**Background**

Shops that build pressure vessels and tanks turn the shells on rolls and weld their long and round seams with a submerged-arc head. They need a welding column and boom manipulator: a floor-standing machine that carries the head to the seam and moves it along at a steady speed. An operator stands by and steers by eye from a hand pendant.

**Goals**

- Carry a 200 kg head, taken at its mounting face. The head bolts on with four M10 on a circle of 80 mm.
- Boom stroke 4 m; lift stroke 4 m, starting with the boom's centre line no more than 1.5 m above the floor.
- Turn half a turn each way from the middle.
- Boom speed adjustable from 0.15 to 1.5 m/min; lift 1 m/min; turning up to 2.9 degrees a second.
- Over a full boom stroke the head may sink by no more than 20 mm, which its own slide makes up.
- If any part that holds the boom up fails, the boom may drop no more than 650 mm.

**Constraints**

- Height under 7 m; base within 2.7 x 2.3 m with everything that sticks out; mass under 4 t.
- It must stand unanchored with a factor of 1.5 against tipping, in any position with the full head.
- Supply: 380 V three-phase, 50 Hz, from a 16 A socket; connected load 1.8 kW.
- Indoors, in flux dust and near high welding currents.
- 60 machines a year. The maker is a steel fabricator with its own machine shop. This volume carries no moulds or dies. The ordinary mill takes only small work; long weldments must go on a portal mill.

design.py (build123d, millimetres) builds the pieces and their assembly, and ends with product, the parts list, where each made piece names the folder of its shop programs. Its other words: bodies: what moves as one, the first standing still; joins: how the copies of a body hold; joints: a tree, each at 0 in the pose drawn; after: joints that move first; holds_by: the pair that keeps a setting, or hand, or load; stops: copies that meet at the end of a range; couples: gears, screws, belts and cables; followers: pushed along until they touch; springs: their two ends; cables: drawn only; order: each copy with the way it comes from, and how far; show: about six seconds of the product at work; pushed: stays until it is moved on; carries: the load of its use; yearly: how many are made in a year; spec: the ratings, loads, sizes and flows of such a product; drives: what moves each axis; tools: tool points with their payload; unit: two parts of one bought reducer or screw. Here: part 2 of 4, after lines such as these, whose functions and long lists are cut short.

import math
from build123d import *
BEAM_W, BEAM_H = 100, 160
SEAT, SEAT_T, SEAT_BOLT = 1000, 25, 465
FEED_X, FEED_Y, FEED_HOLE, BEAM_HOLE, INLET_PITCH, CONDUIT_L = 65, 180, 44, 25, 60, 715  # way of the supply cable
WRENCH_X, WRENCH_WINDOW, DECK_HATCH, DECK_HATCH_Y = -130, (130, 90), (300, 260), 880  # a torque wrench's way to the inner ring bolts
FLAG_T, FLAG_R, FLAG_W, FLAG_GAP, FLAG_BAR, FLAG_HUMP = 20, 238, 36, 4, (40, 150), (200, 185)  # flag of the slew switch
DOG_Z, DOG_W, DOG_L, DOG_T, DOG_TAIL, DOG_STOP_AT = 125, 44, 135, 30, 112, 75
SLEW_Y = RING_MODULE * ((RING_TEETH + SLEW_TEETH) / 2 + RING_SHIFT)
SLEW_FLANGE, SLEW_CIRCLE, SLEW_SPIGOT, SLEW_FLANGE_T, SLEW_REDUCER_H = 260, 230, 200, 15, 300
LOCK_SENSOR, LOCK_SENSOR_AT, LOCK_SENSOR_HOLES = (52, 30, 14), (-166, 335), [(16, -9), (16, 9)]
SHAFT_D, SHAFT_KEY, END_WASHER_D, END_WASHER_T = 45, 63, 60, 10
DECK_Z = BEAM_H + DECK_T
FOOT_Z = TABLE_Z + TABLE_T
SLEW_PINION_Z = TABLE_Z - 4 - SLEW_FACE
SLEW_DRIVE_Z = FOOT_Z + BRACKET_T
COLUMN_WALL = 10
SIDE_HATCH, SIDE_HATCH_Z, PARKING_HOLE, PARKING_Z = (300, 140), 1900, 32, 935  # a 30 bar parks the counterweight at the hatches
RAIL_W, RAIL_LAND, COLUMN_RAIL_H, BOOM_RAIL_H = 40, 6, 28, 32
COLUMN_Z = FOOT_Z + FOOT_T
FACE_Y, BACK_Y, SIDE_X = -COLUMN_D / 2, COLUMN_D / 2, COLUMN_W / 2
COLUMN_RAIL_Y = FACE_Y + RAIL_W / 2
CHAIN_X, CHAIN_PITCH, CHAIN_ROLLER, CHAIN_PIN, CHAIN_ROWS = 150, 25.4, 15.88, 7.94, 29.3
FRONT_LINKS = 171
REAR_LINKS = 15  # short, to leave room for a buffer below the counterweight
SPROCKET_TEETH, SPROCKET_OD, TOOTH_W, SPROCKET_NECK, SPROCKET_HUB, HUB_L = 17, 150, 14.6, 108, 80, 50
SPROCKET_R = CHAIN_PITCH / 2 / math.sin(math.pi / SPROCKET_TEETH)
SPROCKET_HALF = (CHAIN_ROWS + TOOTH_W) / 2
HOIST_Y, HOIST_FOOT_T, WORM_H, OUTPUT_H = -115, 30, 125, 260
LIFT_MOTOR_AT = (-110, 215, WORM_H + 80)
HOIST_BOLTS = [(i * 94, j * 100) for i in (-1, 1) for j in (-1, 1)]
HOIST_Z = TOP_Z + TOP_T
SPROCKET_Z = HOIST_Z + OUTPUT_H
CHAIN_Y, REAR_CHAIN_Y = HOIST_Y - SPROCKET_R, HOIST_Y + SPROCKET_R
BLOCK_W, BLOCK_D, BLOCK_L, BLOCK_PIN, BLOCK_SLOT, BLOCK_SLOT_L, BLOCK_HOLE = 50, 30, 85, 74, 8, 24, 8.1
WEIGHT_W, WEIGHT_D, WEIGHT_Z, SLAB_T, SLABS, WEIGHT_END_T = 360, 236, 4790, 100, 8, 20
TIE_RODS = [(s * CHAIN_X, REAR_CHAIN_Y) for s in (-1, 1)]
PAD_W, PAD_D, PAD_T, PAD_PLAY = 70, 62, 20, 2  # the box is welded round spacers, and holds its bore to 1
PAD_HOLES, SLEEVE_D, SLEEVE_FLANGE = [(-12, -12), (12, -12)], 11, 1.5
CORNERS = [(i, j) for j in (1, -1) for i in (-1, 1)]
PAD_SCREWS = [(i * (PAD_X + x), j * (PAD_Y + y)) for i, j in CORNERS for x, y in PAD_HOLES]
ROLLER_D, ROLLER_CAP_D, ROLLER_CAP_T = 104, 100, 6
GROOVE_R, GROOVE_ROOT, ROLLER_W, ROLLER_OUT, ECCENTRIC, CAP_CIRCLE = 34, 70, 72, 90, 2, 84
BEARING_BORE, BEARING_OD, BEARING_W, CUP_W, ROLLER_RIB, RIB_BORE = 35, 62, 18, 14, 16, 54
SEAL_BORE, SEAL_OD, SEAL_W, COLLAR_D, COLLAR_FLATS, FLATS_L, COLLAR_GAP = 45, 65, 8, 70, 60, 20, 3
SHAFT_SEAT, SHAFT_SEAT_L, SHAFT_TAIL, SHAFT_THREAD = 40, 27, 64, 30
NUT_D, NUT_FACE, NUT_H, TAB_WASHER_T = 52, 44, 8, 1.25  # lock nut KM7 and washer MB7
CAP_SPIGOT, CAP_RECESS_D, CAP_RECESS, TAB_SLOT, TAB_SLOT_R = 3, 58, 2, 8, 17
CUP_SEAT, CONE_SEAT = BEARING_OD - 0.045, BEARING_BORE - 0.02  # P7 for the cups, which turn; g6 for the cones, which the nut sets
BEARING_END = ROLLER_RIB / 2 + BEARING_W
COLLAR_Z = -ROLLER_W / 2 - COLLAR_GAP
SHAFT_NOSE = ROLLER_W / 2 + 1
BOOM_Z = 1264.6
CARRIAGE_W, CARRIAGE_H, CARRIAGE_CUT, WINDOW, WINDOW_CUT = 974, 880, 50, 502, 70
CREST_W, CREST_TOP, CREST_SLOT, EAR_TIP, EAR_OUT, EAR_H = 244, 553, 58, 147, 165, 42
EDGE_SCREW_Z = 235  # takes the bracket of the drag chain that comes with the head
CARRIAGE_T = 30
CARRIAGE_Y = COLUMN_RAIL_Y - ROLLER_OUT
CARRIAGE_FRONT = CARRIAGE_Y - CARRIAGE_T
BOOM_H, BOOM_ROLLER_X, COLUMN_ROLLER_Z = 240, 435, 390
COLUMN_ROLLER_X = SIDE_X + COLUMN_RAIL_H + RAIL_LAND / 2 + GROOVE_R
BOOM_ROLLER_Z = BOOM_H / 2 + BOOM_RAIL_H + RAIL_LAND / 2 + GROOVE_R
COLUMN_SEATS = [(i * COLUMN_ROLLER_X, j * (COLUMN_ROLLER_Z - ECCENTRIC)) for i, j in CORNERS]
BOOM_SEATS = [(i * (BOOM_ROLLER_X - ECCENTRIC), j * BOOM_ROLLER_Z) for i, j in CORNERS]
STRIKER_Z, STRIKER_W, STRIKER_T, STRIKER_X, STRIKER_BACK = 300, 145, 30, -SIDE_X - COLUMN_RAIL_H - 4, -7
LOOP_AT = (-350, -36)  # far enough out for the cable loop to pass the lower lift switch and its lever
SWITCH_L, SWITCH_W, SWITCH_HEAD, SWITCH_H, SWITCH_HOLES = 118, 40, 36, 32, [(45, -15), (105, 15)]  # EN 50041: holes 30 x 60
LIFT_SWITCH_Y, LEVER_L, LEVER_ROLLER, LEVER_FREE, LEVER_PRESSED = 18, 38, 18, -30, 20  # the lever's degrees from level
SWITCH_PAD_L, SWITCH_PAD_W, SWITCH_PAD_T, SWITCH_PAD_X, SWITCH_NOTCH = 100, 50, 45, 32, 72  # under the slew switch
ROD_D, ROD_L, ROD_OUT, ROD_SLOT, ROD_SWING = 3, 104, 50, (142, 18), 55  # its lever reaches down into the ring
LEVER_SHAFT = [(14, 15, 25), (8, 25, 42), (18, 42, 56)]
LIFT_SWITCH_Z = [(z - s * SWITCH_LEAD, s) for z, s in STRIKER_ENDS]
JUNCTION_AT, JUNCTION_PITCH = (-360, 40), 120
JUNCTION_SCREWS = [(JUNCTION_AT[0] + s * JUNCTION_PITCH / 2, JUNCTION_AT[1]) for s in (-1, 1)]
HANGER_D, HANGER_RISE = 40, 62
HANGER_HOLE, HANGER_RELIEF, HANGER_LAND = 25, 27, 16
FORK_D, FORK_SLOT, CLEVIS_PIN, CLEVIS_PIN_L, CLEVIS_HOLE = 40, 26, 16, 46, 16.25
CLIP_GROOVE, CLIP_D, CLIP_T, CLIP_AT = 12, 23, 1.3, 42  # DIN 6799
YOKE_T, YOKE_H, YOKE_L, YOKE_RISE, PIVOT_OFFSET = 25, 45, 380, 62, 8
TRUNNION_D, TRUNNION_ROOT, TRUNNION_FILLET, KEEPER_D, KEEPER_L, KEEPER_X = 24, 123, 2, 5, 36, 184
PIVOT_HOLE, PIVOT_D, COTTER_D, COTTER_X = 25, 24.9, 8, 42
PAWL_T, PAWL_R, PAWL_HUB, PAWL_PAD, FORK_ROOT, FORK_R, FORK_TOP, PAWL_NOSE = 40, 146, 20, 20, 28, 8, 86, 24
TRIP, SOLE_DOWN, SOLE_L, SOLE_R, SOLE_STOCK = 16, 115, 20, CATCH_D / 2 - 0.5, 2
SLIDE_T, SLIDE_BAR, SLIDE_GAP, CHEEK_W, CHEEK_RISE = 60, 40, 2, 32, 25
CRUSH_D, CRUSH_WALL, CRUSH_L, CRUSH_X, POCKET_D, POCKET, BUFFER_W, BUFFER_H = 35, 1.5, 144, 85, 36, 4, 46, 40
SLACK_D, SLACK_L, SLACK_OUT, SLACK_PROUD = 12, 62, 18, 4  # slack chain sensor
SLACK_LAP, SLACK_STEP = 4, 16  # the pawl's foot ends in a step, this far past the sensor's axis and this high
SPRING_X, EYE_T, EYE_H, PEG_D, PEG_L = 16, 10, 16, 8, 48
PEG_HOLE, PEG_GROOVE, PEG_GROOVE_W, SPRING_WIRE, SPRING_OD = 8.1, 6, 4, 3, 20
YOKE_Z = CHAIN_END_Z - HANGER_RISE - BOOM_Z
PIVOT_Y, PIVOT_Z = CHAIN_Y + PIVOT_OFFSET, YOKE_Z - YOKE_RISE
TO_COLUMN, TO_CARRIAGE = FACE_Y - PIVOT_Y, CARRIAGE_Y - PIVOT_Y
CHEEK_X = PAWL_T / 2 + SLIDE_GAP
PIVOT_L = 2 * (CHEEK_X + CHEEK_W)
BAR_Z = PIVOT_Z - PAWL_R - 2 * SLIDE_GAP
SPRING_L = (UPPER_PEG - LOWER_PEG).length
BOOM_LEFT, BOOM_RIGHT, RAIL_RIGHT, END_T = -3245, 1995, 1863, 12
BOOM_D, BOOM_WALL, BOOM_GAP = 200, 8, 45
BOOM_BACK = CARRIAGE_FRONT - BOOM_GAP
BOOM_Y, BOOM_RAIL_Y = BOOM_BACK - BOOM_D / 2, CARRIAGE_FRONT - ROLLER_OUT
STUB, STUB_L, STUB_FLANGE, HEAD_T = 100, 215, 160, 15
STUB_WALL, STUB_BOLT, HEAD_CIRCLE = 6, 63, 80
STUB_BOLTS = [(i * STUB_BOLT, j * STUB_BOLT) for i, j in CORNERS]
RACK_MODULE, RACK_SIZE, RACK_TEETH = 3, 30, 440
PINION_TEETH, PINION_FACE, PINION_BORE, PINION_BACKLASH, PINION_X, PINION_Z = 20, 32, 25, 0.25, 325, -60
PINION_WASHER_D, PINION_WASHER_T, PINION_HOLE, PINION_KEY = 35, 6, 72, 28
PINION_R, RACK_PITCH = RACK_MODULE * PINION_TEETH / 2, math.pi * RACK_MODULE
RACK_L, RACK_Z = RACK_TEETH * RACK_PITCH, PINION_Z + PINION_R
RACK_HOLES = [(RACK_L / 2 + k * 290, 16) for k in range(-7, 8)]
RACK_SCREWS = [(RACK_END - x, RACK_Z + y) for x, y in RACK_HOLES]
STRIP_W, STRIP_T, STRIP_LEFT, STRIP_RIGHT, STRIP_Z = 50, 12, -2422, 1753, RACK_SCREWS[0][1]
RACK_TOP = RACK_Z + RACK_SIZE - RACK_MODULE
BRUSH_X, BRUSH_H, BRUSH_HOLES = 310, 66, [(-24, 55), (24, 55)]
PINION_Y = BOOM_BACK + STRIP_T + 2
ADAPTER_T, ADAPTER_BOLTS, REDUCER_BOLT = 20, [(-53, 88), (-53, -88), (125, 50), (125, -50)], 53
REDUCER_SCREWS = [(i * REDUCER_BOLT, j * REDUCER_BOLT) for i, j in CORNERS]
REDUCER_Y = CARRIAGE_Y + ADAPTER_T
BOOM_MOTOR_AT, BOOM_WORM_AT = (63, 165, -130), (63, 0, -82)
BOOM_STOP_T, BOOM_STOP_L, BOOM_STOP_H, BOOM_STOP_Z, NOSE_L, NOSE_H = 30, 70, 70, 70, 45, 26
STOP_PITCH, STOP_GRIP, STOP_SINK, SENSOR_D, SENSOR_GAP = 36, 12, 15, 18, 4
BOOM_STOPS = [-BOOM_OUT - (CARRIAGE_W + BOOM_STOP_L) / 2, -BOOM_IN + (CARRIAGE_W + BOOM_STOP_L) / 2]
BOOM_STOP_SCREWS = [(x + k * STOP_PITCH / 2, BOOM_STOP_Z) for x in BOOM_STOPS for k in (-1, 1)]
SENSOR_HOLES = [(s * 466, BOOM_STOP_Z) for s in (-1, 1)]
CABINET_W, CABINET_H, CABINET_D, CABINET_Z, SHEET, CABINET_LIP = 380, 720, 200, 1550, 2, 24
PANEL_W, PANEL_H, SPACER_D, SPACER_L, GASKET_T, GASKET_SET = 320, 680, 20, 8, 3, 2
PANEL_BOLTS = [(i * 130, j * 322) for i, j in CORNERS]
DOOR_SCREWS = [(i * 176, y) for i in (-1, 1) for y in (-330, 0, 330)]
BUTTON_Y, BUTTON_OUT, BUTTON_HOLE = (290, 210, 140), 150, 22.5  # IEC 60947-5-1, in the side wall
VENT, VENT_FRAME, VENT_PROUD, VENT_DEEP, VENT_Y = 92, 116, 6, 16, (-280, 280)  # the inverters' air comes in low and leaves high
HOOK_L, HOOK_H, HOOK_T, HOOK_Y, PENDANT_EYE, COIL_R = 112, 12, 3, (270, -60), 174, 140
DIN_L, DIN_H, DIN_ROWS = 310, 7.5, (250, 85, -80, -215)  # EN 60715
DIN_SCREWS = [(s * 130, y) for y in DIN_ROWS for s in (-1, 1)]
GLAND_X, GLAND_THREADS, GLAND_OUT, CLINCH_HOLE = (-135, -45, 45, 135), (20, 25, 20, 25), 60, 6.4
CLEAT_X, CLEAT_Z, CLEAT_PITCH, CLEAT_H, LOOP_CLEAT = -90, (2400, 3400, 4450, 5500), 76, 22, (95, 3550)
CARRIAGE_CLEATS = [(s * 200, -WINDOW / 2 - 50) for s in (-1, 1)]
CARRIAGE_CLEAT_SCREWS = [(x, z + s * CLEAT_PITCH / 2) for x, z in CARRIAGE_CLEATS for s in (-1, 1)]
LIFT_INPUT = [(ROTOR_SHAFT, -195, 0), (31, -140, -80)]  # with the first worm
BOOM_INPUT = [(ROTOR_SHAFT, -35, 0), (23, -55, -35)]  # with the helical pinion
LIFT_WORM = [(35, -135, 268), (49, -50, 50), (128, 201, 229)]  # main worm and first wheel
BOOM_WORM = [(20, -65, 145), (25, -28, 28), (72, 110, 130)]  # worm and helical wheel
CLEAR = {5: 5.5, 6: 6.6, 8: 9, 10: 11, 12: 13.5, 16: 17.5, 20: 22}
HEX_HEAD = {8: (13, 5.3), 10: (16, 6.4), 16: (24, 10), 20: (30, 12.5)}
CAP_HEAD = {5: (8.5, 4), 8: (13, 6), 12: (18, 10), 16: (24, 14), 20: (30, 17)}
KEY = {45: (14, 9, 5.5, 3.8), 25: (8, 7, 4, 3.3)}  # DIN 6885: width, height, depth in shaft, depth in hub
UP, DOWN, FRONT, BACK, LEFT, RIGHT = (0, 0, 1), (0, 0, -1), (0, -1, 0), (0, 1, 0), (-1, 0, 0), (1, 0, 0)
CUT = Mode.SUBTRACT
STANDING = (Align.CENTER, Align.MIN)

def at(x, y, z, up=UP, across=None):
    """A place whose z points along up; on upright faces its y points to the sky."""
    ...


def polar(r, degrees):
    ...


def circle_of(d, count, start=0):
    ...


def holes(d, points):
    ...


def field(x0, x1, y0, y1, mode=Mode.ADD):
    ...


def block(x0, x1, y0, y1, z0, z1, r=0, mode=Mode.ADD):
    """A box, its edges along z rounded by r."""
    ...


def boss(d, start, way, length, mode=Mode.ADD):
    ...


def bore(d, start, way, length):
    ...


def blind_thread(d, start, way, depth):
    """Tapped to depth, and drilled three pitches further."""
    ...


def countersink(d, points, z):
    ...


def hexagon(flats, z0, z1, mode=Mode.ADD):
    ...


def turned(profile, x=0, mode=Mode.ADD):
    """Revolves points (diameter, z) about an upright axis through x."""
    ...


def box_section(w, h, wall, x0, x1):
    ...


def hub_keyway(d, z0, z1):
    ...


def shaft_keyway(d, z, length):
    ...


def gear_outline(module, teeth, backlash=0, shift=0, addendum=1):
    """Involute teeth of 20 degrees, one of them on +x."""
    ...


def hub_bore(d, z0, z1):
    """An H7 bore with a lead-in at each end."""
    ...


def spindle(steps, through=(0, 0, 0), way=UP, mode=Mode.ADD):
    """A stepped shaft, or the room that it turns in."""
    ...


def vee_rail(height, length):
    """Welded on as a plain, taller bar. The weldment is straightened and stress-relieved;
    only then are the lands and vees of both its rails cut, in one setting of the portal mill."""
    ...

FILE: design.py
# ================================================================ lift
def make_lift_reducer():
    """Double worm reducer: the main worm lies under its wheel, the first stage hangs on its back."""
    mx, my, mz = LIFT_MOTOR_AT
    with BuildPart() as p:
        block(-113, 113, -125, 125, 0, HOIST_FOOT_T, 10)
        with BuildSketch(Plane.XZ):
            Polygon((-74, HOIST_FOOT_T), (74, HOIST_FOOT_T), (50, 75), (68, 115), (-68, 115), (-50, 75), align=None)
        extrude(amount=120, both=True)
        block(-70, 70, -130, 130, 110, 292, 14)
        block(-76, 76, -138, 138, 284, 296, 8)
        for s in (-1, 1):
            block(-90, 90, s * 122, s * 136, 286, 295, 3)  # lugs of the lid
        for z in (194, 217, 240, 263):
            block(-58, 58, -140, 140, z, z + 9, 8)  # cooling ribs
        block(-5, 5, -141, 141, 178, 286, 3)
        boss(20, (0, -128, 50), BACK, 10)  # drain plug
        with BuildSketch(Plane.YZ):
            with Locations((0, 278)):
                Circle(128)
            field(-130, 130, 100, 290, CUT)
        extrude(amount=52, both=True)
        for angle in range(18, 180, 16):
            y, z = polar(127, angle)
            boss(12, (-46, y, 278 + z), RIGHT, 92)
        boss(150, (-86, 0, OUTPUT_H), RIGHT, 172)
        boss(90, (-95, 0, OUTPUT_H), RIGHT, 190)
        for y, z in circle_of(122, 6):
            boss(15, (-93, y, OUTPUT_H + z), RIGHT, 186)
        boss(112, (0, -142, WORM_H), BACK, 300)
        boss(52, (0, -149, WORM_H), BACK, 10)
        for x, z in circle_of(86, 4, 45):
            boss(15, (x, -149, WORM_H + z), BACK, 10)
        boss(176, (0, my - 58, WORM_H), BACK, 116)
        boss(100, (0, my + 58, WORM_H), BACK, 10)
        boss(92, (mx, my, mz), RIGHT, 205)
        boss(200, (mx, my, mz), RIGHT, 12)
        bore(55.1, (-95, 0, OUTPUT_H), RIGHT, 190)
        bore(226, (-25.05, 0, OUTPUT_H), RIGHT, 50.1)
        spindle(LIFT_WORM, (0, 0, WORM_H), BACK, CUT)
        spindle(LIFT_INPUT, LIFT_MOTOR_AT, LEFT, CUT)
        for x, y in HOIST_BOLTS:
            bore(CLEAR[16], (x, y, 0), UP, HOIST_FOOT_T)
    return p.part


def make_lift_shaft():
    """The reducer's double-ended output shaft with its worm wheel."""
    shoulder, end = CHAIN_X - HUB_L, CHAIN_X + SPROCKET_HALF - 1
    half = [(220, 25), (55, 25), (55, shoulder), (SHAFT_D, shoulder), (SHAFT_D, end - 1), (SHAFT_D - 2, end), (0, end)]
    with BuildPart() as p:
        turned([(d, -z) for d, z in half[::-1]] + half)
        for s in (-1, 1):
            shaft_keyway(SHAFT_D, s * (shoulder + 35), SHAFT_KEY)
            bore(10, (0, 0, s * end), (0, 0, -s), 25)
    return p.part


def tooth_gap():
    """One gap of the ISO 606 form, on +x: a seat for the roller and two flanks that run out past the tips."""
    seat, flank, opening = 8.1, 40, 60
    with BuildLine() as gap:
        ends = [Vector(SPROCKET_R, 0) + Vector(polar(seat, 180 + s * opening)) for s in (1, -1)]
        ThreePointArc(ends[0], (SPROCKET_R - seat, 0), ends[1])
        for s in (1, -1):
            centre = Vector(SPROCKET_R, 0) + Vector(polar(seat + flank, 180 + s * opening))
            ThreePointArc(*[centre + Vector(polar(flank, s * (opening - a))) for a in (0, 10, 20)])
    return gap.wire()


SPROCKET_PROFILE = [(SPROCKET_HUB - 2, -HUB_L), (SPROCKET_HUB, 1 - HUB_L), (SPROCKET_HUB, -SPROCKET_HALF),
                    (SPROCKET_OD - 20, -SPROCKET_HALF),
                    (SPROCKET_OD, 2.5 - SPROCKET_HALF), (SPROCKET_OD, SPROCKET_HALF - 2.5), (SPROCKET_OD - 20, SPROCKET_HALF)]


def make_sprocket():
    gap, neck = tooth_gap(), SPROCKET_HALF - TOOTH_W
    far = Vector(10, 0)
    cutter = Face(Wire([*gap.edges(), *Wire.make_polygon([gap @ 0, gap @ 0 + far, gap @ 1 + far, gap @ 1], close=False).edges()]))
    with BuildPart() as p:
        turned(SPROCKET_PROFILE + hub_bore(SHAFT_D, -HUB_L, SPROCKET_HALF)[::-1])
        turned([(SPROCKET_NECK, -neck), (SPROCKET_OD + 2, -neck), (SPROCKET_OD + 2, neck), (SPROCKET_NECK, neck)], mode=CUT)
        with BuildSketch():
            with PolarLocations(0, SPROCKET_TEETH):
                add(cutter)
        extrude(amount=SPROCKET_HALF + 1, both=True, mode=CUT)
        hub_keyway(SHAFT_D, -HUB_L, SPROCKET_HALF)
    return p.part


def link_plate(r):
    half = CHAIN_PITCH / 2
    x, y = polar(r, 115)
    with BuildSketch(mode=Mode.PRIVATE) as plate:
        with BuildLine():
            for s in (-1, 1):
                ThreePointArc((s * (half + x), y), (s * (half + r), 0), (s * (half + x), -y))
                Line((-half - x, s * y), (half + x, s * y))
        make_face()
    return plate.sketch


def make_chain():
    """Up from the carriage, over the sprocket and down to the counterweight, with a connecting link at each end."""
    pins = [Vector(-SPROCKET_R, -k * CHAIN_PITCH) for k in range(FRONT_LINKS, 0, -1)]
    pins += [Vector(polar(SPROCKET_R, 180 - k * 360 / SPROCKET_TEETH)) for k in range(SPROCKET_TEETH // 2 + 1)]
    pins += [Vector(SPROCKET_R, -(k + 0.5) * CHAIN_PITCH) for k in range(REAR_LINKS + 1)]
    with BuildPart() as outer:
        for z, t in ((-29.2, 3.2), (-3.3, 6.6), (26, 3.2)):
            extrude(Pos(0, 0, z) * link_plate(10.4), t, dir=UP)
        for s in (-1, 1):
            boss(CHAIN_PIN, (s * CHAIN_PITCH / 2, 0, -31), UP, 62)
    with BuildPart() as inner:
        for z in (-26, -6.7, 3.3, 22.6):
            extrude(Pos(0, 0, z) * link_plate(12), 3.4, dir=UP)
        for s, z in ((-1, -22.6), (1, -22.6), (-1, 6.7), (1, 6.7)):
            boss(CHAIN_ROLLER, (s * CHAIN_PITCH / 2, 0, z), UP, 15.9)
    places = [Location((a + b) / 2, math.degrees(math.atan2((b - a).Y, (b - a).X))) for a, b in zip(pins, pins[1:])]
    with BuildPart() as p:
        add([place * (inner if k % 2 else outer).part for k, place in enumerate(places)], clean=False)
    return p.part


def make_weight_anchor():
    """Two tongues take the place of an inner link."""
    with BuildPart() as p:
        block(-BLOCK_W / 2, BLOCK_W / 2, -BLOCK_D / 2, BLOCK_D / 2, 0, BLOCK_L)
        block(-BLOCK_SLOT / 2, BLOCK_SLOT / 2, -BLOCK_D, BLOCK_D, BLOCK_L - BLOCK_SLOT_L, BLOCK_L, mode=CUT)
        bore(BLOCK_HOLE, (-BLOCK_W / 2, 0, BLOCK_PIN), RIGHT, BLOCK_W)
        blind_thread(16, (0, 0, 0), UP, 30)
    return p.part


def make_weight_slab():
    with BuildPart() as p:
        with BuildSketch():
            RectangleRounded(WEIGHT_W, WEIGHT_D, 8)
            holes(CLEAR[16], TIE_RODS)
        extrude(amount=SLAB_T)
    return p.part


def make_weight_end_plate():
    with BuildPart() as p:
        with BuildSketch():
            RectangleRounded(WEIGHT_W, WEIGHT_D, 8)
            holes(CLEAR[16], TIE_RODS)
            holes(8, PAD_SCREWS)
        extrude(amount=WEIGHT_END_T)
    return p.part


def make_guide_pad():
    with BuildPart() as p:
        with BuildSketch():
            RectangleRounded(PAD_W, PAD_D, 8)
            holes(SLEEVE_D, PAD_HOLES)
        extrude(amount=PAD_T)
    return p.part


def make_pad_sleeve():
    with BuildPart() as p:
        turned([(8.5, 0), (SLEEVE_D - 1, 0), (SLEEVE_D, 1), (SLEEVE_D, PAD_T), (20, PAD_T), (20, PAD_T + SLEEVE_FLANGE),
                (8.5, PAD_T + SLEEVE_FLANGE)])
    return p.part


# ================================================================ carriage and fall arrester
def make_carriage_plate():
    top = CARRIAGE_H / 2
    with BuildPart() as p:
        with BuildSketch() as s:
            Rectangle(CARRIAGE_W, CARRIAGE_H)
            chamfer(s.vertices(), CARRIAGE_CUT)
            Polygon((-EAR_OUT, top), (EAR_OUT, top), (EAR_TIP, top + EAR_H), (-EAR_TIP, top + EAR_H), align=None)
            field(-CREST_W / 2, CREST_W / 2, top, CREST_TOP)
            with Locations((0, top)):
                RectangleRounded(CREST_SLOT, CREST_TOP, 3, align=STANDING, mode=CUT)
            holes(SHAFT_SEAT, COLUMN_SEATS + BOOM_SEATS)
            holes(PINION_HOLE, [(PINION_X, PINION_Z)])
            holes(10, [(PINION_X + x, PINION_Z + z) for x, z in ADAPTER_BOLTS])
            holes(5, CARRIAGE_CLEAT_SCREWS + JUNCTION_SCREWS + [(BRUSH_X + x, RACK_TOP + z) for x, z in BRUSH_HOLES])
            holes(SENSOR_D, SENSOR_HOLES)
        extrude(amount=CARRIAGE_T)
        with BuildSketch() as window:
            Rectangle(WINDOW, WINDOW)
            chamfer(window.vertices(), WINDOW_CUT)
            fillet(window.vertices(), 30)
        extrude(amount=CARRIAGE_T, mode=CUT)
        blind_thread(12, (CARRIAGE_W / 2, EDGE_SCREW_Z, CARRIAGE_T / 2), LEFT, 24)
    return p.part


def make_striker():
    """Reaches past the left rail: it trips a lift switch 16 before it meets the stop, and carries the cable loop."""
    with BuildPart() as p:
        with BuildSketch() as s:
            field(STRIKER_X - STRIKER_W, STRIKER_X, CARRIAGE_Y, STRIKER_BACK)
            fillet(s.vertices().filter_by(lambda v: v.Y > CARRIAGE_Y + 1), 5)
            holes(25, [LOOP_AT])
        extrude(amount=STRIKER_T)
    return p.part


def make_chain_block():
    """Its eye, at z = 0, bears on a short land, so that it rocks with the yoke; two tongues above take the place of an inner link."""
    top = HANGER_RISE + BLOCK_L - BLOCK_PIN
    with BuildPart() as p:
        with BuildSketch(Plane.YZ):
            Rectangle(HANGER_D, top, align=STANDING)
            Circle(HANGER_D / 2)
            holes(HANGER_HOLE, [(0, 0)])
            holes(BLOCK_HOLE, [(0, HANGER_RISE)])
        extrude(amount=BLOCK_W / 2, both=True)
        block(-BLOCK_SLOT / 2, BLOCK_SLOT / 2, -HANGER_D, HANGER_D, top - BLOCK_SLOT_L, top, mode=CUT)
        for s in (-1, 1):
            bore(HANGER_RELIEF, (s * HANGER_LAND / 2, 0, 0), (s, 0, 0), BLOCK_W)
    return p.part


def make_yoke():
    """Along z. It shares the load between the chains; if one breaks, it lies on a buffer lug and the other carries on."""
    with BuildPart() as p:
        block(-YOKE_T / 2, YOKE_T / 2, -YOKE_H / 2, YOKE_H / 2, -YOKE_L / 2, YOKE_L / 2)
        with BuildSketch(Plane.XZ) as waste:
            for s in (-1, 1):
                field(TRUNNION_D / 2, YOKE_H, s * TRUNNION_ROOT, s * YOKE_L)
            fillet(waste.vertices(), TRUNNION_FILLET)
        revolve(waste.sketch, Axis.Z, mode=CUT)
        for d, z in ((CLEVIS_HOLE, 0), (KEEPER_D, -KEEPER_X), (KEEPER_D, KEEPER_X)):
            bore(d, (YOKE_T / 2, 0, z), LEFT, YOKE_T)
    return p.part


def tripped(x, y):
    """A point of the pawl, given as it lies in a catch hole: from the column's face and the hole's lowest point."""
    return Vector(TO_COLUMN + x, y - SOLE_DOWN).rotate(Axis.Z, -TRIP)


def pawl_blank():
    front, rear = -PIVOT_OFFSET - FORK_D / 2, -PIVOT_OFFSET + FORK_D / 2
    step = TO_CARRIAGE + SLACK_OUT - SLACK_LAP
    foot, heel = Vector(step, -math.sqrt(PAWL_R ** 2 - step ** 2)), tripped(-8, -30)
    pad = Vector(TO_CARRIAGE, foot.Y + SLACK_STEP)
    toe = [(SOLE_STOCK, -18), (SOLE_STOCK, -SOLE_STOCK), (SOLE_L, -SOLE_STOCK), (SOLE_L - 3, 10), (-1, 45)]
    nose = [(x, FORK_TOP + s * PAWL_NOSE / 2) for x, s in ((front, 1), (TO_CARRIAGE, 1), (TO_CARRIAGE, -1), (front, -1))]
    with BuildSketch(mode=Mode.PRIVATE) as blank:
        with BuildLine():
            Polyline(heel, *[tripped(x, y) for x, y in toe], (PAWL_HUB, -10), (PAWL_HUB, 10), (rear, FORK_ROOT), (rear, FORK_TOP),
                     (-PIVOT_OFFSET, FORK_TOP), *nose, (front, -SOLE_DOWN / 2), pad + (0, PAWL_PAD), pad, foot + (0, SLACK_STEP), foot)
            ThreePointArc(foot, (foot + heel).normalized() * PAWL_R, heel)
        make_face()
    return blank.sketch


def make_pawl():
    """Drawn about its pivot, x toward the column. The chains hold its pad on the carriage plate with 52 N m or more; if they go slack,
    the springs' 39 N m throw its toe into the next hole, where the sole fits the hole's edge and the heel bears on the face below."""
    with BuildPart() as p:
        extrude(pawl_blank(), PAWL_T, dir=UP)
        with BuildSketch():
            with Locations((-PIVOT_OFFSET, FORK_ROOT)):
                RectangleRounded(FORK_SLOT, FORK_TOP, FORK_R, align=STANDING)
            Circle(PIVOT_HOLE / 2)
        extrude(amount=PAWL_T, mode=CUT)
        with BuildSketch(Plane(tripped(0, SOLE_R) + (0, 0, PAWL_T / 2), x_dir=DOWN, z_dir=(*polar(1, -TRIP), 0))):
            field(-PAWL_T / 2 - 1, PAWL_T / 2 + 1, -2 * SOLE_R, 0)
            Circle(SOLE_R, mode=CUT)
        extrude(amount=2 * SOLE_L, mode=CUT)
        bore(CLEVIS_HOLE, (FORK_D / 2 - PIVOT_OFFSET, YOKE_RISE, PAWL_T / 2), LEFT, FORK_D)
    return p.part


def make_pawl_slide():
    """Carries the pawl, y = 0 on top of its bar. It lies against the carriage plate, and the carriage stands on it by the crush tubes."""
    rise, back = PIVOT_Z - BAR_Z, CARRIAGE_Y + SLIDE_T
    with BuildPart() as p:
        with BuildSketch() as s:
            field(-CRUSH_X - BUFFER_W / 2, CRUSH_X + BUFFER_W / 2, -SLIDE_BAR, 0)
            for k in (-1, 1):
                field(k * CHEEK_X, k * PIVOT_L / 2, 0, rise + CHEEK_RISE)
            fillet(s.vertices(), 4)
        extrude(amount=SLIDE_T)
        bore(PIVOT_HOLE, (-PIVOT_L / 2, rise, back - PIVOT_Y), RIGHT, PIVOT_L)
        bore(SLACK_D, (0, 0, SLIDE_T - SLACK_OUT), FRONT, SLIDE_BAR)
        for k in (-1, 1):
            bore(COTTER_D, (k * COTTER_X, rise, 0), UP, SLIDE_T)
            bore(POCKET_D, (k * CRUSH_X, 0, back - CHAIN_Y), FRONT, POCKET)
            bore(CLEAR[16], (k * CRUSH_X, 0, back - CHAIN_Y), FRONT, SLIDE_BAR)
    return p.part


def make_crush_tube():
    """The pair begins to fold at 90 kN and goes on at 66: it stops 860 kg that has fallen a whole hole pitch in 75 of its 100 of stroke.
    That stroke overstretches the trip springs: both tubes and both springs are renewed after a catch, as one kit."""
    return make_washer(CRUSH_D - 2 * CRUSH_WALL, CRUSH_D, CRUSH_L)


def make_buffer_lug():
    """y = 0 is the face that is welded all round to the carriage plate."""
    with BuildPart() as p:
        block(-BUFFER_W / 2, BUFFER_W / 2, 0, SLIDE_T, 0, BUFFER_H)
        bore(POCKET_D, (0, CHAIN_Y - CARRIAGE_Y, 0), UP, POCKET)
        bore(16, (0, CHAIN_Y - CARRIAGE_Y, 0), UP, BUFFER_H)
    return p.part


def make_pawl_pivot():
    with BuildPart() as p:
        end = PIVOT_L / 2
        turned([(0, -end), (PIVOT_D - 2, -end), (PIVOT_D, 1 - end), (PIVOT_D, end - 1), (PIVOT_D - 2, end), (0, end)])
        for s in (-1, 1):
            bore(COTTER_D, (PIVOT_D / 2, 0, s * COTTER_X), LEFT, PIVOT_D)
    return p.part


def make_clevis_pin():
    groove = [(CLEVIS_PIN, -CLIP_AT), (CLIP_GROOVE, -CLIP_AT), (CLIP_GROOVE, CLIP_T + 0.05 - CLIP_AT), (CLEVIS_PIN, CLIP_T + 0.05 - CLIP_AT)]
    with BuildPart() as p:
        turned([(0, -CLEVIS_PIN_L), (CLEVIS_PIN - 2, -CLEVIS_PIN_L), (CLEVIS_PIN, 1 - CLEVIS_PIN_L), *groove, (CLEVIS_PIN, 0), (25, 0),
                (25, 4.5), (0, 4.5)])
    return p.part


def make_retaining_clip():
    with BuildPart() as p:
        with BuildSketch():
            Circle(CLIP_D / 2)
            holes(CLIP_GROOVE, [(0, 0)])
            field(0, CLIP_D, -5, 5, CUT)
        extrude(amount=CLIP_T)
    return p.part


def make_slack_sensor():
    """It sees the pawl's foot only while the chains are taut: between two holes the toe meets the column after 6.5 degrees,
    and the foot has then left its face by 6. Its lead leaves sideways."""
    with BuildPart() as p:
        boss(SLACK_D, (0, 0, 0), UP, SLACK_L - 10)
        boss(SLACK_D - 2, (0, 0, 0), UP, SLACK_L)
    return p.part


def make_peg_eye():
    with BuildPart() as p:
        with BuildSketch() as s:
            Rectangle(20, EYE_H + 10, align=STANDING)
            fillet(s.vertices().group_by(Axis.Y)[-1], 8)
            holes(PEG_HOLE, [(0, EYE_H)])
        extrude(amount=EYE_T)
    return p.part


def make_grooved_peg():
    near, far = SPRING_X - PEG_GROOVE_W / 2, SPRING_X + PEG_GROOVE_W / 2
    half = [(PEG_D, near), (PEG_GROOVE, near), (PEG_GROOVE, far), (PEG_D, far), (PEG_D, PEG_L / 2 - 0.5), (PEG_D - 1, PEG_L / 2),
            (0, PEG_L / 2)]
    with BuildPart() as p:
        turned([(d, -z) for d, z in half[::-1]] + half)
    return p.part


def make_trip_spring():
    """Extension spring as fitted, from one peg's middle to the other's."""
    loop = (SPRING_OD - SPRING_WIRE) / 2
    eye = loop - (SPRING_WIRE + PEG_GROOVE) / 2
    with BuildPart() as p:
        with BuildSketch(Plane.XY.offset(eye + loop)):
            Circle(SPRING_OD / 2)
            holes(SPRING_OD - 2 * SPRING_WIRE, [(0, 0)])
        extrude(amount=SPRING_L - 2 * (eye + loop))
        for z, s in ((eye, 1), (SPRING_L - eye, -1)):
            with Locations(at(0, 0, z, RIGHT)):
                Torus(loop, SPRING_WIRE / 2)
            block(-0.8, 0.8, -loop, loop, z + s * (loop - 0.5), z + s * (loop + 1.5))
    return p.part


# ================================================================ rollers; z = 0 in the groove, +z away from the carriage plate
GROOVE_HALF = ROLLER_D / 2 - GROOVE_R
ROLLER_OUTSIDE = [(GROOVE_ROOT, RAIL_LAND / 2), (2 * GROOVE_R + RAIL_LAND, RAIL_LAND / 2), (ROLLER_D, GROOVE_HALF),
                  (ROLLER_D, ROLLER_W / 2 - 1), (ROLLER_D - 2, ROLLER_W / 2)]
SEAL_FLOOR = ROLLER_W / 2 - SEAL_W
ROLLER_INSIDE = [(SEAL_OD + 1, ROLLER_W / 2), (SEAL_OD, ROLLER_W / 2 - 1), (SEAL_OD, SEAL_FLOOR), (BEARING_OD + 0.6, SEAL_FLOOR),
                 (CUP_SEAT, SEAL_FLOOR - 1), (CUP_SEAT, ROLLER_RIB / 2), (RIB_BORE, ROLLER_RIB / 2)]
JOURNAL = [(BEARING_BORE - 2, SHAFT_NOSE), (BEARING_BORE, SHAFT_NOSE - 1), (BEARING_BORE, BEARING_END), (BEARING_BORE - 2.4, BEARING_END),
           (BEARING_BORE - 2.4, BEARING_END - 3), (CONE_SEAT, BEARING_END - 3), (CONE_SEAT, -BEARING_END),
           (SEAL_BORE - 1, -BEARING_END), (SEAL_BORE, -BEARING_END - 1), (SEAL_BORE, COLLAR_Z), (COLLAR_D - 2, COLLAR_Z),
           (COLLAR_D, COLLAR_Z - 1)]
CAP_PILOT = [(SEAL_OD - 1.1, -CAP_SPIGOT), (SEAL_OD - 0.1, 0.5 - CAP_SPIGOT), (SEAL_OD - 0.1, 0)]
SEAT_END, TAIL_END = -ROLLER_OUT - SHAFT_SEAT_L, -ROLLER_OUT - SHAFT_TAIL
TAIL = [(SHAFT_THREAD - 3, TAIL_END), (SHAFT_THREAD, TAIL_END + 1.5), (SHAFT_THREAD, SEAT_END - 4), (SHAFT_THREAD - 3, SEAT_END - 4),
        (SHAFT_THREAD - 3, SEAT_END),
        (SHAFT_SEAT - 2, SEAT_END), (SHAFT_SEAT - 0.05, SEAT_END + 1), (SHAFT_SEAT - 0.05, -ROLLER_OUT)]


def make_v_roller():
    half = ROLLER_OUTSIDE + ROLLER_INSIDE
    with BuildPart() as p:
        turned(half + [(d, -z) for d, z in half[::-1]])
        for x, y in circle_of(CAP_CIRCLE, 3):
            blind_thread(5, (x, y, ROLLER_W / 2), DOWN, 9)
    return p.part


def make_eccentric_shaft():
    with BuildPart() as p:
        turned([(0, SHAFT_NOSE), *JOURNAL, (COLLAR_D, -ROLLER_OUT), (0, -ROLLER_OUT)])
        turned([(0, TAIL_END), *TAIL, (0, -ROLLER_OUT)], ECCENTRIC)
        bore(TAB_SLOT, (TAB_SLOT_R, 0, SHAFT_NOSE), DOWN, SHAFT_NOSE - BEARING_END + 1)  # for the tab of lock washer MB7
        for s in (-1, 1):
            block(-COLLAR_D, COLLAR_D, s * COLLAR_FLATS / 2, s * COLLAR_D, COLLAR_Z - FLATS_L, COLLAR_Z, mode=CUT)
    return p.part


def make_roller_cap():
    with BuildPart() as p:
        turned([(6, CAP_RECESS), (CAP_RECESS_D, CAP_RECESS), (CAP_RECESS_D, -CAP_SPIGOT), *CAP_PILOT,
                (ROLLER_CAP_D, 0), (ROLLER_CAP_D, ROLLER_CAP_T - 1), (ROLLER_CAP_D - 2, ROLLER_CAP_T), (6, ROLLER_CAP_T)])
        countersink(5, circle_of(CAP_CIRCLE, 3), ROLLER_CAP_T)
    return p.part


def make_bearing_cup():
    with BuildPart() as p:
        turned([(51, 0), (BEARING_OD - 2, 0), (BEARING_OD, 1), (BEARING_OD, CUP_W), (58, CUP_W)])
    return p.part


def make_bearing_cone():
    with BuildPart() as p:
        turned([(43, 0), (43, 1), (51.46, 1), (57.96, CUP_W), (49, CUP_W + 2), (49, BEARING_W),
                *hub_bore(BEARING_BORE, 0, BEARING_W)[::-1]])
    return p.part


def make_lip_seal():
    rim = SEAL_OD + 0.2  # its rubber skin is pressed into the bore
    with BuildPart() as p:
        turned([(SEAL_BORE + 2, 0), (rim, 0), (rim, SEAL_W), (SEAL_OD - 4, SEAL_W), (SEAL_OD - 4, 2), (SEAL_BORE + 5, 2),
                (SEAL_BORE + 4, 6), (SEAL_BORE, 6), (SEAL_BORE, 4.5)])
    return p.part

def make_bearing_washer():
    with BuildPart() as p:
        with BuildSketch():
            Circle(NUT_FACE / 2)
            with PolarLocations(NUT_D / 2 - 2, 14, 24, 336):
                Rectangle(9, 5)
            holes(BEARING_BORE + 0.2, [(0, 0)])
            field(BEARING_BORE / 2 - 2.5, NUT_D / 2 - 0.5, -2.5, 2.5)
        extrude(amount=TAB_WASHER_T)
        block(NUT_D / 2 - 0.5 - TAB_WASHER_T, NUT_D / 2 - 0.5, -2, 2, 0, 6)
    return p.part


def make_bearing_nut():
    with BuildPart() as p:
        turned([(BEARING_BORE, 0), (NUT_FACE, 0), (NUT_D, 2.3), (NUT_D, NUT_H), (BEARING_BORE, NUT_H)])
        with BuildSketch():
            with PolarLocations(NUT_D / 2, 4):
                Rectangle(4, 5)
        extrude(amount=NUT_H, mode=CUT)
    return p.part


def make_grease_nipple():
    with BuildPart() as p:
        turned([(0, -4), (6, -4), (6, 3), (4.5, 4), (4.5, 5.5), (6.5, 7), (6.5, 8), (4, 10), (0, 10)])
        hexagon(7, 0, 3)
    return p.part


# ================================================================ boom
def make_boom_tube():
    """The rack's holes are tapped through strip and wall together"""
    with BuildPart() as p:
        box_section(BOOM_D, BOOM_H, BOOM_WALL, BOOM_LEFT, BOOM_RIGHT)
        for x, z in BOOM_STOP_SCREWS + RACK_SCREWS:
            bore(8, (x, BOOM_D / 2, z), FRONT, BOOM_WALL)
    return p.part


def make_boom_rail():
    return vee_rail(BOOM_RAIL_H, RAIL_RIGHT - BOOM_LEFT)


def make_boom_end_plate():
    with BuildPart() as p:
        with BuildSketch():
            RectangleRounded(BOOM_D, BOOM_H, 2 * BOOM_WALL)
            holes(80, [(0, 0)])  # for the welding leads
            holes(10, STUB_BOLTS)
        extrude(amount=END_T)
    return p.part


def make_rack_strip():
    """Faced and tapped in the setting that cuts the rails, so that the rack runs true to the rollers."""
    with BuildPart() as p:
        with BuildSketch():
            field(STRIP_LEFT, STRIP_RIGHT, -STRIP_W / 2, STRIP_W / 2)
            holes(8, [(x, 0) for x, _ in RACK_SCREWS])
        extrude(amount=STRIP_T)
    return p.part


def make_rack():
    slope, root = math.tan(math.radians(20)), 1.25 * RACK_MODULE
    wide, narrow = RACK_PITCH / 4 + RACK_MODULE * slope, RACK_PITCH / 4 - root * slope
    with BuildPart() as p:
        with BuildSketch():
            field(0, RACK_L, -RACK_MODULE, RACK_SIZE - RACK_MODULE)
            with Locations(*[(k * RACK_PITCH, 0) for k in range(RACK_TEETH + 1)]):
                Polygon((-wide, -RACK_MODULE), (wide, -RACK_MODULE), (narrow, root), (-narrow, root), align=None, mode=CUT)
        extrude(amount=RACK_SIZE)
        countersink(8, RACK_HOLES, RACK_SIZE)
    return p.part


def make_boom_pinion():
    with BuildPart() as p:
        extrude(gear_outline(RACK_MODULE, PINION_TEETH, PINION_BACKLASH), PINION_FACE, dir=UP)
        turned([(0, 0), *hub_bore(PINION_BORE, 0, PINION_FACE), (0, PINION_FACE)], mode=CUT)
        hub_keyway(PINION_BORE, 0, PINION_FACE)
    return p.part


def make_drive_adapter():
    """Its wide bolt holes set the pinion's backlash."""
    with BuildPart() as p:
        with BuildSketch() as s:
            Polygon((-72, -106), (20, -106), (145, -70), (145, 70), (20, 106), (-72, 106), align=None)
            fillet(s.vertices(), 10)
            holes(PINION_HOLE, [(0, 0)])
            holes(12, ADAPTER_BOLTS)
        extrude(amount=ADAPTER_T)
        countersink(10, REDUCER_SCREWS, ADAPTER_T)
    return p.part


def make_boom_reducer():
    """Worm box 063 behind its output flange, the worm upright, with a helical first stage on top."""
    mx, my, mz = BOOM_MOTOR_AT
    with BuildPart() as p:
        block(-71, 71, -71, 71, -14, 0, 14)
        boss(100, (0, 0, -14), DOWN, 126)
        block(-70, 102, -72, 72, -133, -31, 22)
        for z in range(-118, -40, 14):
            block(-72, 106, -60, 60, z, z + 4, 10)
        boss(76, (mx, 70, -82), BACK, 25)
        with BuildSketch(Plane((mx, 95, (mz - 82) / 2), x_dir=UP, z_dir=BACK)):
            SlotCenterToCenter(-82 - mz, 124)
        extrude(amount=my - 105)
        boss(160, (mx, my - 10, mz), BACK, 10)
        turned([(0, 0), (32.1, 0), (32.1, -66.95), (102, -66.95), (102, -97.05), (32.1, -97.05), (32.1, -131), (0, -131)], mode=CUT)
        spindle(BOOM_WORM, BOOM_WORM_AT, BACK, CUT)
        spindle(BOOM_INPUT, BOOM_MOTOR_AT, BACK, CUT)
        for x, y in REDUCER_SCREWS:
            bore(CLEAR[10], (x, y, 0), DOWN, 14)
    return p.part


def make_boom_shaft():
    end = REDUCER_Y - PINION_Y
    with BuildPart() as p:
        turned([(0, end - 1), (PINION_BORE - 1, end - 1), (PINION_BORE, end - 1.5), (PINION_BORE, end - PINION_FACE),
                (32, end - PINION_FACE),
                (32, -67), (100, -67), (100, -97), (32, -97), (32, -130), (0, -130)])
        shaft_keyway(PINION_BORE, end - PINION_FACE / 2, PINION_KEY)
        bore(6, (0, 0, end), DOWN, 18)
    return p.part


def make_stub_flange():
    with BuildPart() as p:
        with BuildSketch():
            RectangleRounded(STUB_FLANGE, STUB_FLANGE, 8)
            holes(80, [(0, 0)])
            holes(CLEAR[10], STUB_BOLTS)
        extrude(amount=END_T)
    return p.part


def make_stub_tube():
    with BuildPart() as p:
        box_section(STUB, STUB, STUB_WALL, 0, STUB_L)
    return p.part


def make_head_plate():
    with BuildPart() as p:
        with BuildSketch():
            RectangleRounded(STUB, STUB, 2 * STUB_WALL)
            holes(40, [(0, 0)])
            holes(10, circle_of(HEAD_CIRCLE, 4, 45))
        extrude(amount=HEAD_T)
    return p.part


# ================================================================ controls
def make_cabinet_body():
    with BuildPart() as p:
        with BuildSketch(Plane.XZ):
            with Locations((0, CABINET_D / 2)):
                RectangleRounded(CABINET_W, CABINET_D, 2 * SHEET)
                RectangleRounded(CABINET_W - 2 * SHEET, CABINET_D - 2 * SHEET, SHEET, mode=CUT)
            field(CABINET_LIP - CABINET_W / 2, CABINET_W / 2 - CABINET_LIP, CABINET_D / 2, CABINET_D, CUT)
        extrude(amount=CABINET_H / 2, both=True)
        for x, y in PANEL_BOLTS:
            bore(CLEAR[8], (x, y, 0), UP, SHEET)
        for x, y in DOOR_SCREWS:
            bore(CLINCH_HOLE, (x, y, CABINET_D), DOWN, SHEET)
        for y in BUTTON_Y:
            bore(BUTTON_HOLE, (CABINET_W / 2, y, BUTTON_OUT), LEFT, SHEET)
        with Locations(*[(-CABINET_W / 2, y, CABINET_D / 2) for y in VENT_Y]):
            Box(2 * SHEET, VENT, VENT, mode=CUT)
    return p.part


def make_vent_filter():
    with BuildPart() as p:
        block(-VENT_FRAME / 2, VENT_FRAME / 2, -VENT_FRAME / 2, VENT_FRAME / 2, 0, VENT_PROUD, 5)
        with BuildSketch():
            Rectangle(VENT, VENT)
            Rectangle(VENT - 4, VENT - 4, mode=CUT)
        extrude(amount=-VENT_DEEP)
        block(-VENT / 2 - 0.6, VENT / 2 + 0.6, -8, 8, -SHEET - 3, -SHEET)  # catches behind the wall
        block(2 - VENT / 2, VENT / 2 - 2, -8, 8, -VENT_DEEP, 0, mode=CUT)
        with BuildSketch():
            with GridLocations(0, 12, 1, 7):
                Rectangle(VENT - 8, 8)
        extrude(amount=VENT_PROUD, mode=CUT)
    return p.part


def make_gland_plate():
    with BuildPart() as p:
        with BuildSketch():
            RectangleRounded(CABINET_W, CABINET_D, 2 * SHEET, align=STANDING)
            for x, d in zip(GLAND_X, GLAND_THREADS):
                holes(d + 0.5, [(x, GLAND_OUT)])
        extrude(amount=SHEET)
    return p.part


def make_cabinet_cover():
    with BuildPart() as p:
        with BuildSketch():
            RectangleRounded(CABINET_W, CABINET_H + 12, 6)
            holes(6.6, DOOR_SCREWS)
        extrude(amount=SHEET)
    return p.part


def make_cover_gasket():
    with BuildPart() as p:
        with BuildSketch():
            RectangleRounded(CABINET_W - 4, CABINET_H + 10, 5)
            RectangleRounded(CABINET_W - 2 * CABINET_LIP, CABINET_H - 20, 5, mode=CUT)
            holes(10, DOOR_SCREWS)
        extrude(amount=GASKET_T)
    return p.part


def make_pendant_hook():
    with BuildPart() as p:
        with BuildSketch() as s:
            field(0, HOOK_L, -HOOK_H, 0)
            field(0, 10, 0, 28)
            field(HOOK_L - 10, HOOK_L, 0, HOOK_H)
            fillet(s.vertices().filter_by(lambda v: v.X > 1), 3)
        extrude(amount=HOOK_T)
    return p.part


def make_mounting_panel():
    with BuildPart() as p:
        with BuildSketch():
            RectangleRounded(PANEL_W, PANEL_H, 5)
            holes(CLEAR[8], PANEL_BOLTS)
            holes(CLINCH_HOLE, DIN_SCREWS)
        extrude(amount=SHEET)
    return p.part


def make_panel_spacer():
    return make_washer(CLEAR[8], SPACER_D, SPACER_L)


def make_din_rail():
    with BuildPart() as p:
        with BuildSketch(Plane.YZ):
            field(-13.5, 13.5, 0, DIN_H)
            field(-17.5, 17.5, DIN_H - 1, DIN_H)
            field(-12.5, 12.5, 1, DIN_H, CUT)
        extrude(amount=DIN_L / 2, both=True)
        for x, _ in DIN_SCREWS[:2]:
            bore(6.2, (x, 0, 0), UP, 1)
    return p.part


def make_rail_unit(w, h, d, poles):
    """A unit that clips on a 35 mm rail: a raised front between two rows of screw terminals."""
    with BuildPart() as p:
        with BuildSketch(Plane.YZ):
            field(-h / 2, h / 2, -4, 0.7 * d)
            field(-0.28 * h, 0.28 * h, 0, d)
            field(-17.5, 17.5, -1, 0, CUT)
            field(-16.9, 16.9, -4, 0, CUT)
        extrude(amount=w / 2, both=True)
        with BuildSketch(Plane.XY.offset(0.7 * d)):
            with GridLocations(w / poles, 0.8 * h, poles, 2):
                Circle(2.5)
        extrude(amount=-4, mode=CUT)
        block(-0.35 * w, 0.35 * w, -0.1 * h, 0.1 * h, d, d + 4)
    return p.part


def make_button(head):
    """A 22 mm operator with its contacts behind the panel."""
    with BuildPart() as p:
        turned([(0, -45), (20, -45), (20, -14), (22, -14), (22, 0), *head])
    return p.part


def make_isolator():
    with BuildPart() as p:
        add(make_button([(46, 0), (46, 16), (0, 16)]))
        block(-32, 32, -32, 32, 0, 8, 5)
        block(-6, 6, -26, 26, 14, 34, 3)
    return p.part


def make_pendant():
    with BuildPart() as p:
        block(-40, 40, -140, 140, 0, 55, 12)
        with BuildSketch(Plane.XY.offset(55)):
            with Locations((0, -55)):
                with GridLocations(36, 38, 2, 4):
                    Circle(12)
        extrude(amount=6)
        boss(24, (0, 48, 55), UP, 16)  # speed knob
        boss(40, (0, 104, 55), UP, 24)  # emergency stop
        boss(22, (0, -140, 27), FRONT, 30)
        block(-12, 12, 140, PENDANT_EYE + 8, 25, 31)
        block(-2, 2, PENDANT_EYE - 28, PENDANT_EYE, 25, 31, mode=CUT)
    return p.part


def make_gland(d):
    with BuildPart() as p:
        turned([(0, -10), (d, -10), (d, 8), (d + 6, 8), (d + 6, 24), (d - 1, 30), (0, 30)])
        hexagon(d + 5, 0, 6)
        bore(d - 7, (0, 0, -10), UP, 40)
    return p.part


def make_clinch_nut():
    with BuildPart() as p:
        turned([(5, -0.9), (CLINCH_HOLE, -0.9), (CLINCH_HOLE, 0), (8.7, 0), (8.7, 2), (5, 2)])
    return p.part


def make_cable_cleat():
    with BuildPart() as p:
        block(-CLEAT_PITCH / 2 - 8, CLEAT_PITCH / 2 + 8, -10, 10, 0, CLEAT_H, 4)
        for x, d in ((-20, 14), (0, 6), (20, 16)):
            bore(d, (x, -10, 10), BACK, 20)
        for s in (-1, 1):
            bore(CLEAR[5], (s * CLEAT_PITCH / 2, 0, 0), UP, CLEAT_H)
    return p.part


def make_limit_switch():
    with BuildPart() as p:
        block(0, SWITCH_HEAD, -SWITCH_W / 2, SWITCH_W / 2, 0, SWITCH_W, 3)
        block(30, SWITCH_L, -SWITCH_W / 2, SWITCH_W / 2, 0, SWITCH_H, 3)
        boss(20, (SWITCH_L, 0, 16), RIGHT, 18)
        for x, y in SWITCH_HOLES:
            bore(CLEAR[5], (x, y, 0), UP, SWITCH_W)
        spindle(LEVER_SHAFT, (SWITCH_HEAD / 2, 0, 0), mode=CUT)
    return p.part


def make_roller_lever():
    """It trips after 25 degrees and opens by force after 40; at the stop it has turned 50."""
    with BuildPart() as p:
        spindle(LEVER_SHAFT)
        block(0, LEVER_L + 4, -4, 4, ROD_OUT - 8, ROD_OUT - 2, 3)
        boss(LEVER_ROLLER, (LEVER_L, 0, ROD_OUT - 2), UP, 8)
    return p.part


def make_switch_lever():
    """The flag meets it at 175.5 degrees of slew; the contact of that way trips at 181 and is opened by force at 185."""
    with BuildPart() as p:
        spindle(LEVER_SHAFT)
        boss(ROD_D, (9, 0, ROD_OUT), LEFT, ROD_L)
    return p.part


def make_boom_sensor():
    with BuildPart() as p:
        turned([(0, 0), (SENSOR_D, 0), (SENSOR_D, 60), (16, 60), (16, 68), (12, 70), (12, 80), (0, 80)])
    return p.part


def make_earth_brush():
    """A spring in the holder presses its block on the rack's back, at y = 0."""
    with BuildPart() as p:
        block(-16, 16, 6, BRUSH_H, 0, 26, 2)
        block(-12.5, 12.5, 0, 6, 7, 23)
        block(-32, 32, BRUSH_H - 22, BRUSH_H, 0, 4, 4)
        for x, y in BRUSH_HOLES:
            bore(CLEAR[5], (x, y, 0), UP, 4)
    return p.part


def make_earth_stud():
    with BuildPart() as p:
        turned([(0, 0), (14, 0), (14, 2), (6, 2), (6, 12), (0, 12)])
    return p.part


def make_earth_lug():
    with BuildPart() as p:
        turned([(6.4, 0), (12, 0), (12, 1), (6.4, 1)])
        block(5, 14, -2.5, 2.5, 0, 1)
        boss(6, (11, 0, 2.5), RIGHT, 10)
    return p.part


def make_junction_box():
    with BuildPart() as p:
        block(-48, 48, -60, 60, 0, 48, 6)
        block(-50, 50, -62, 62, 48, 60, 8)
        block(-JUNCTION_PITCH / 2 - 8, JUNCTION_PITCH / 2 + 8, -10, 10, 0, 4, 4)
        boss(28, (0, -80, 26), BACK, 160)
        for x, z in ((-32, 14), (32, 14), (32, 35)):
            boss(16, (x, -80, z), BACK, 22)
        boss(16, (-32, 80, 14), FRONT, 22)
        for s in (-1, 1):
            bore(CLEAR[5], (s * JUNCTION_PITCH / 2, 0, 0), UP, 4)
    return p.part


def make_supply_inlet():
    """IEC 60309, 16 A, five pins."""
    with BuildPart() as p:
        block(-38, 38, -38, 38, 0, 4, 6)
        turned([(0, 0), (63, 0), (63, 30), (56, 32), (56, 70), (50, 70), (50, 33), (0, 33)])
        for x, y in circle_of(26.5, 5, 270):
            boss(5, (x, y, 33), UP, 30)
        for i, j in CORNERS:
            bore(CLEAR[5], (i * INLET_PITCH / 2, j * INLET_PITCH / 2, 0), UP, 4)
    return p.part


# ================================================================ standard parts
def make_hex_bolt(d, length):
    flats, head = HEX_HEAD[d]
    with BuildPart() as p:
        hexagon(flats, 0, head)
        boss(d, (0, 0, 0), DOWN, length)
    return p.part


def make_cap_screw(d, length):
    head, key = CAP_HEAD[d]
    with BuildPart() as p:
        turned([(0, -length), (d, -length), (d, 0), (head, 0), (head, d), (0, d)])
        hexagon(key, 0.45 * d, d, CUT)
    return p.part


def make_countersunk_screw(d, length):
    with BuildPart() as p:
        turned([(0, -length), (d, -length), (d, -0.62 * d), (2.24 * d, 0), (0, 0)])
        hexagon(round(0.6 * d), -0.4 * d, 0, CUT)
    return p.part


def make_nut(d, flats, height):
    with BuildPart() as p:
        hexagon(flats, 0, height)
        bore(d, (0, 0, 0), UP, height)
    return p.part


def make_washer(inside, outside, t):
    with BuildPart() as p:
        turned([(inside, 0), (outside, 0), (outside, t), (inside, t)])
    return p.part


def make_pin(d, length):
    with BuildPart() as p:
        with BuildSketch():
            Circle(d / 2)
        extrude(amount=length)
    return p.part


def make_key(d, length):
    """Lies in the keyway of a shaft along z."""
    w, h, depth, _ = KEY[d]
    with BuildPart() as p:
        with BuildSketch(Plane((d / 2 - depth, 0, 0), x_dir=UP, z_dir=RIGHT)):
            SlotOverall(length, w)
        extrude(amount=h)
    return p.part


# ================================================================ places
STATIONS = [at(i * COLUMN_ROLLER_X, COLUMN_RAIL_Y, BOOM_Z + j * COLUMN_ROLLER_Z, BACK, (0, 0, -j)) for i, j in CORNERS]
STATIONS += [at(i * BOOM_ROLLER_X, BOOM_RAIL_Y, BOOM_Z + j * BOOM_ROLLER_Z, FRONT, (-i, 0, 0)) for i, j in CORNERS]
BEARINGS = [s * at(0, 0, k * ROLLER_RIB / 2, (0, 0, k)) for s in STATIONS for k in (-1, 1)]
SPROCKETS = [at(s * CHAIN_X, HOIST_Y, SPROCKET_Z, (s, 0, 0), FRONT) for s in (-1, 1)]
HOIST = at(0, HOIST_Y, HOIST_Z)
SLEW_DRIVE = at(0, SLEW_Y, SLEW_DRIVE_Z)
SLEW_PINION = at(0, SLEW_Y, SLEW_PINION_Z, UP, FRONT)
BOOM_DRIVE = at(PINION_X, REDUCER_Y, BOOM_Z + PINION_Z, FRONT)
BOOM_PINION = at(PINION_X, PINION_Y + PINION_FACE, BOOM_Z + PINION_Z, FRONT)
LIFT_MOTOR = HOIST * at(*LIFT_MOTOR_AT, LEFT, BACK)
SLEW_MOTOR = SLEW_DRIVE * at(0, 0, SLEW_REDUCER_H, UP, FRONT)
BOOM_MOTOR = BOOM_DRIVE * at(*BOOM_MOTOR_AT, BACK, DOWN)
HOIST_WORM = HOIST * at(0, 0, WORM_H, BACK)
DRIVE_WORM = BOOM_DRIVE * at(*BOOM_WORM_AT, BACK)
PIVOT = at(0, PIVOT_Y, BOOM_Z + PIVOT_Z, RIGHT)
CLEVIS = at(0, CHAIN_Y + FORK_D / 2, BOOM_Z + YOKE_Z, BACK)
SLACK_SENSOR = at(0, CARRIAGE_Y + SLACK_OUT, BOOM_Z + BAR_Z + SLACK_PROUD, DOWN)
BRUSH = at(BRUSH_X, CARRIAGE_FRONT, BOOM_Z + RACK_TOP, FRONT)
FLAG = at(0, -FLAG_R, 0, BACK)
DOG = FLAG * Pos(0, DOG_Z, 0)
LOCK_SENSOR_PLACE = at(*LOCK_SENSOR_AT, SLEW_DRIVE_Z)
DECK_COVER = at(WRENCH_X, DECK_HATCH_Y, DECK_Z)
SIDE_COVERS = [at(s * SIDE_X, 0, SIDE_HATCH_Z, (s, 0, 0), UP) for s in (-1, 1)]
HATCHES = [(DECK_COVER, DECK_HATCH), *[(c, SIDE_HATCH) for c in SIDE_COVERS]]
SIDE_WALLS = [at(x, 0, COLUMN_Z, LEFT, UP) for x in (COLUMN_WALL - SIDE_X, SIDE_X)]
CABINET = at(0, BACK_Y, CABINET_Z, BACK)
GLANDS = [at(x, BACK_Y + GLAND_OUT, CABINET_Z + s * (CABINET_H / 2 + SHEET), (0, 0, s)) for s in (-1, 1) for x in GLAND_X]
SWITCHES = [at(-SIDE_X, LIFT_SWITCH_Y, z, LEFT, (0, 0, s)) for z, s in LIFT_SWITCH_Z]
SWITCHES += [at(0, BACK_Y + SWITCH_PAD_T, FOOT_Z + 2, BACK, UP)]
LEVER = SWITCHES[2] * Pos(SWITCH_HEAD / 2, 0, 0)
ROLLER_LEVERS = [s * Location((SWITCH_HEAD / 2, 0, 0), a) for s, a in zip(SWITCHES, (90 - LEVER_PRESSED, -90 + LEVER_FREE))]
BOOM_ENDS = [at(x, BOOM_BACK, BOOM_Z + BOOM_STOP_Z, (0, 0, s), (s, 0, 0)) for x, s in zip(BOOM_STOPS, (1, -1))]
SENSORS = [at(x, BOOM_BACK + NOSE_H + SENSOR_GAP, BOOM_Z + z, BACK) for x, z in SENSOR_HOLES]
BUTTONS = [CABINET * at(CABINET_W / 2, y, BUTTON_OUT, RIGHT, DOWN) for y in BUTTON_Y]
RELIEFS = [at(FEED_X, SEAT_BOLT - BEAM_W / 2, BEAM_H / 2, FRONT), at(FEED_X, FEED_Y, COLUMN_Z), at(*LOOP_AT, BOOM_Z + STRIKER_Z, DOWN)]
CLEATS = [at(CLEAT_X, BACK_Y, z, BACK) for z in CLEAT_Z] + [at(-SIDE_X, *LOOP_CLEAT, LEFT, BACK)]
CLEATS += [at(x, CARRIAGE_Y, BOOM_Z + z, BACK, UP) for x, z in CARRIAGE_CLEATS]
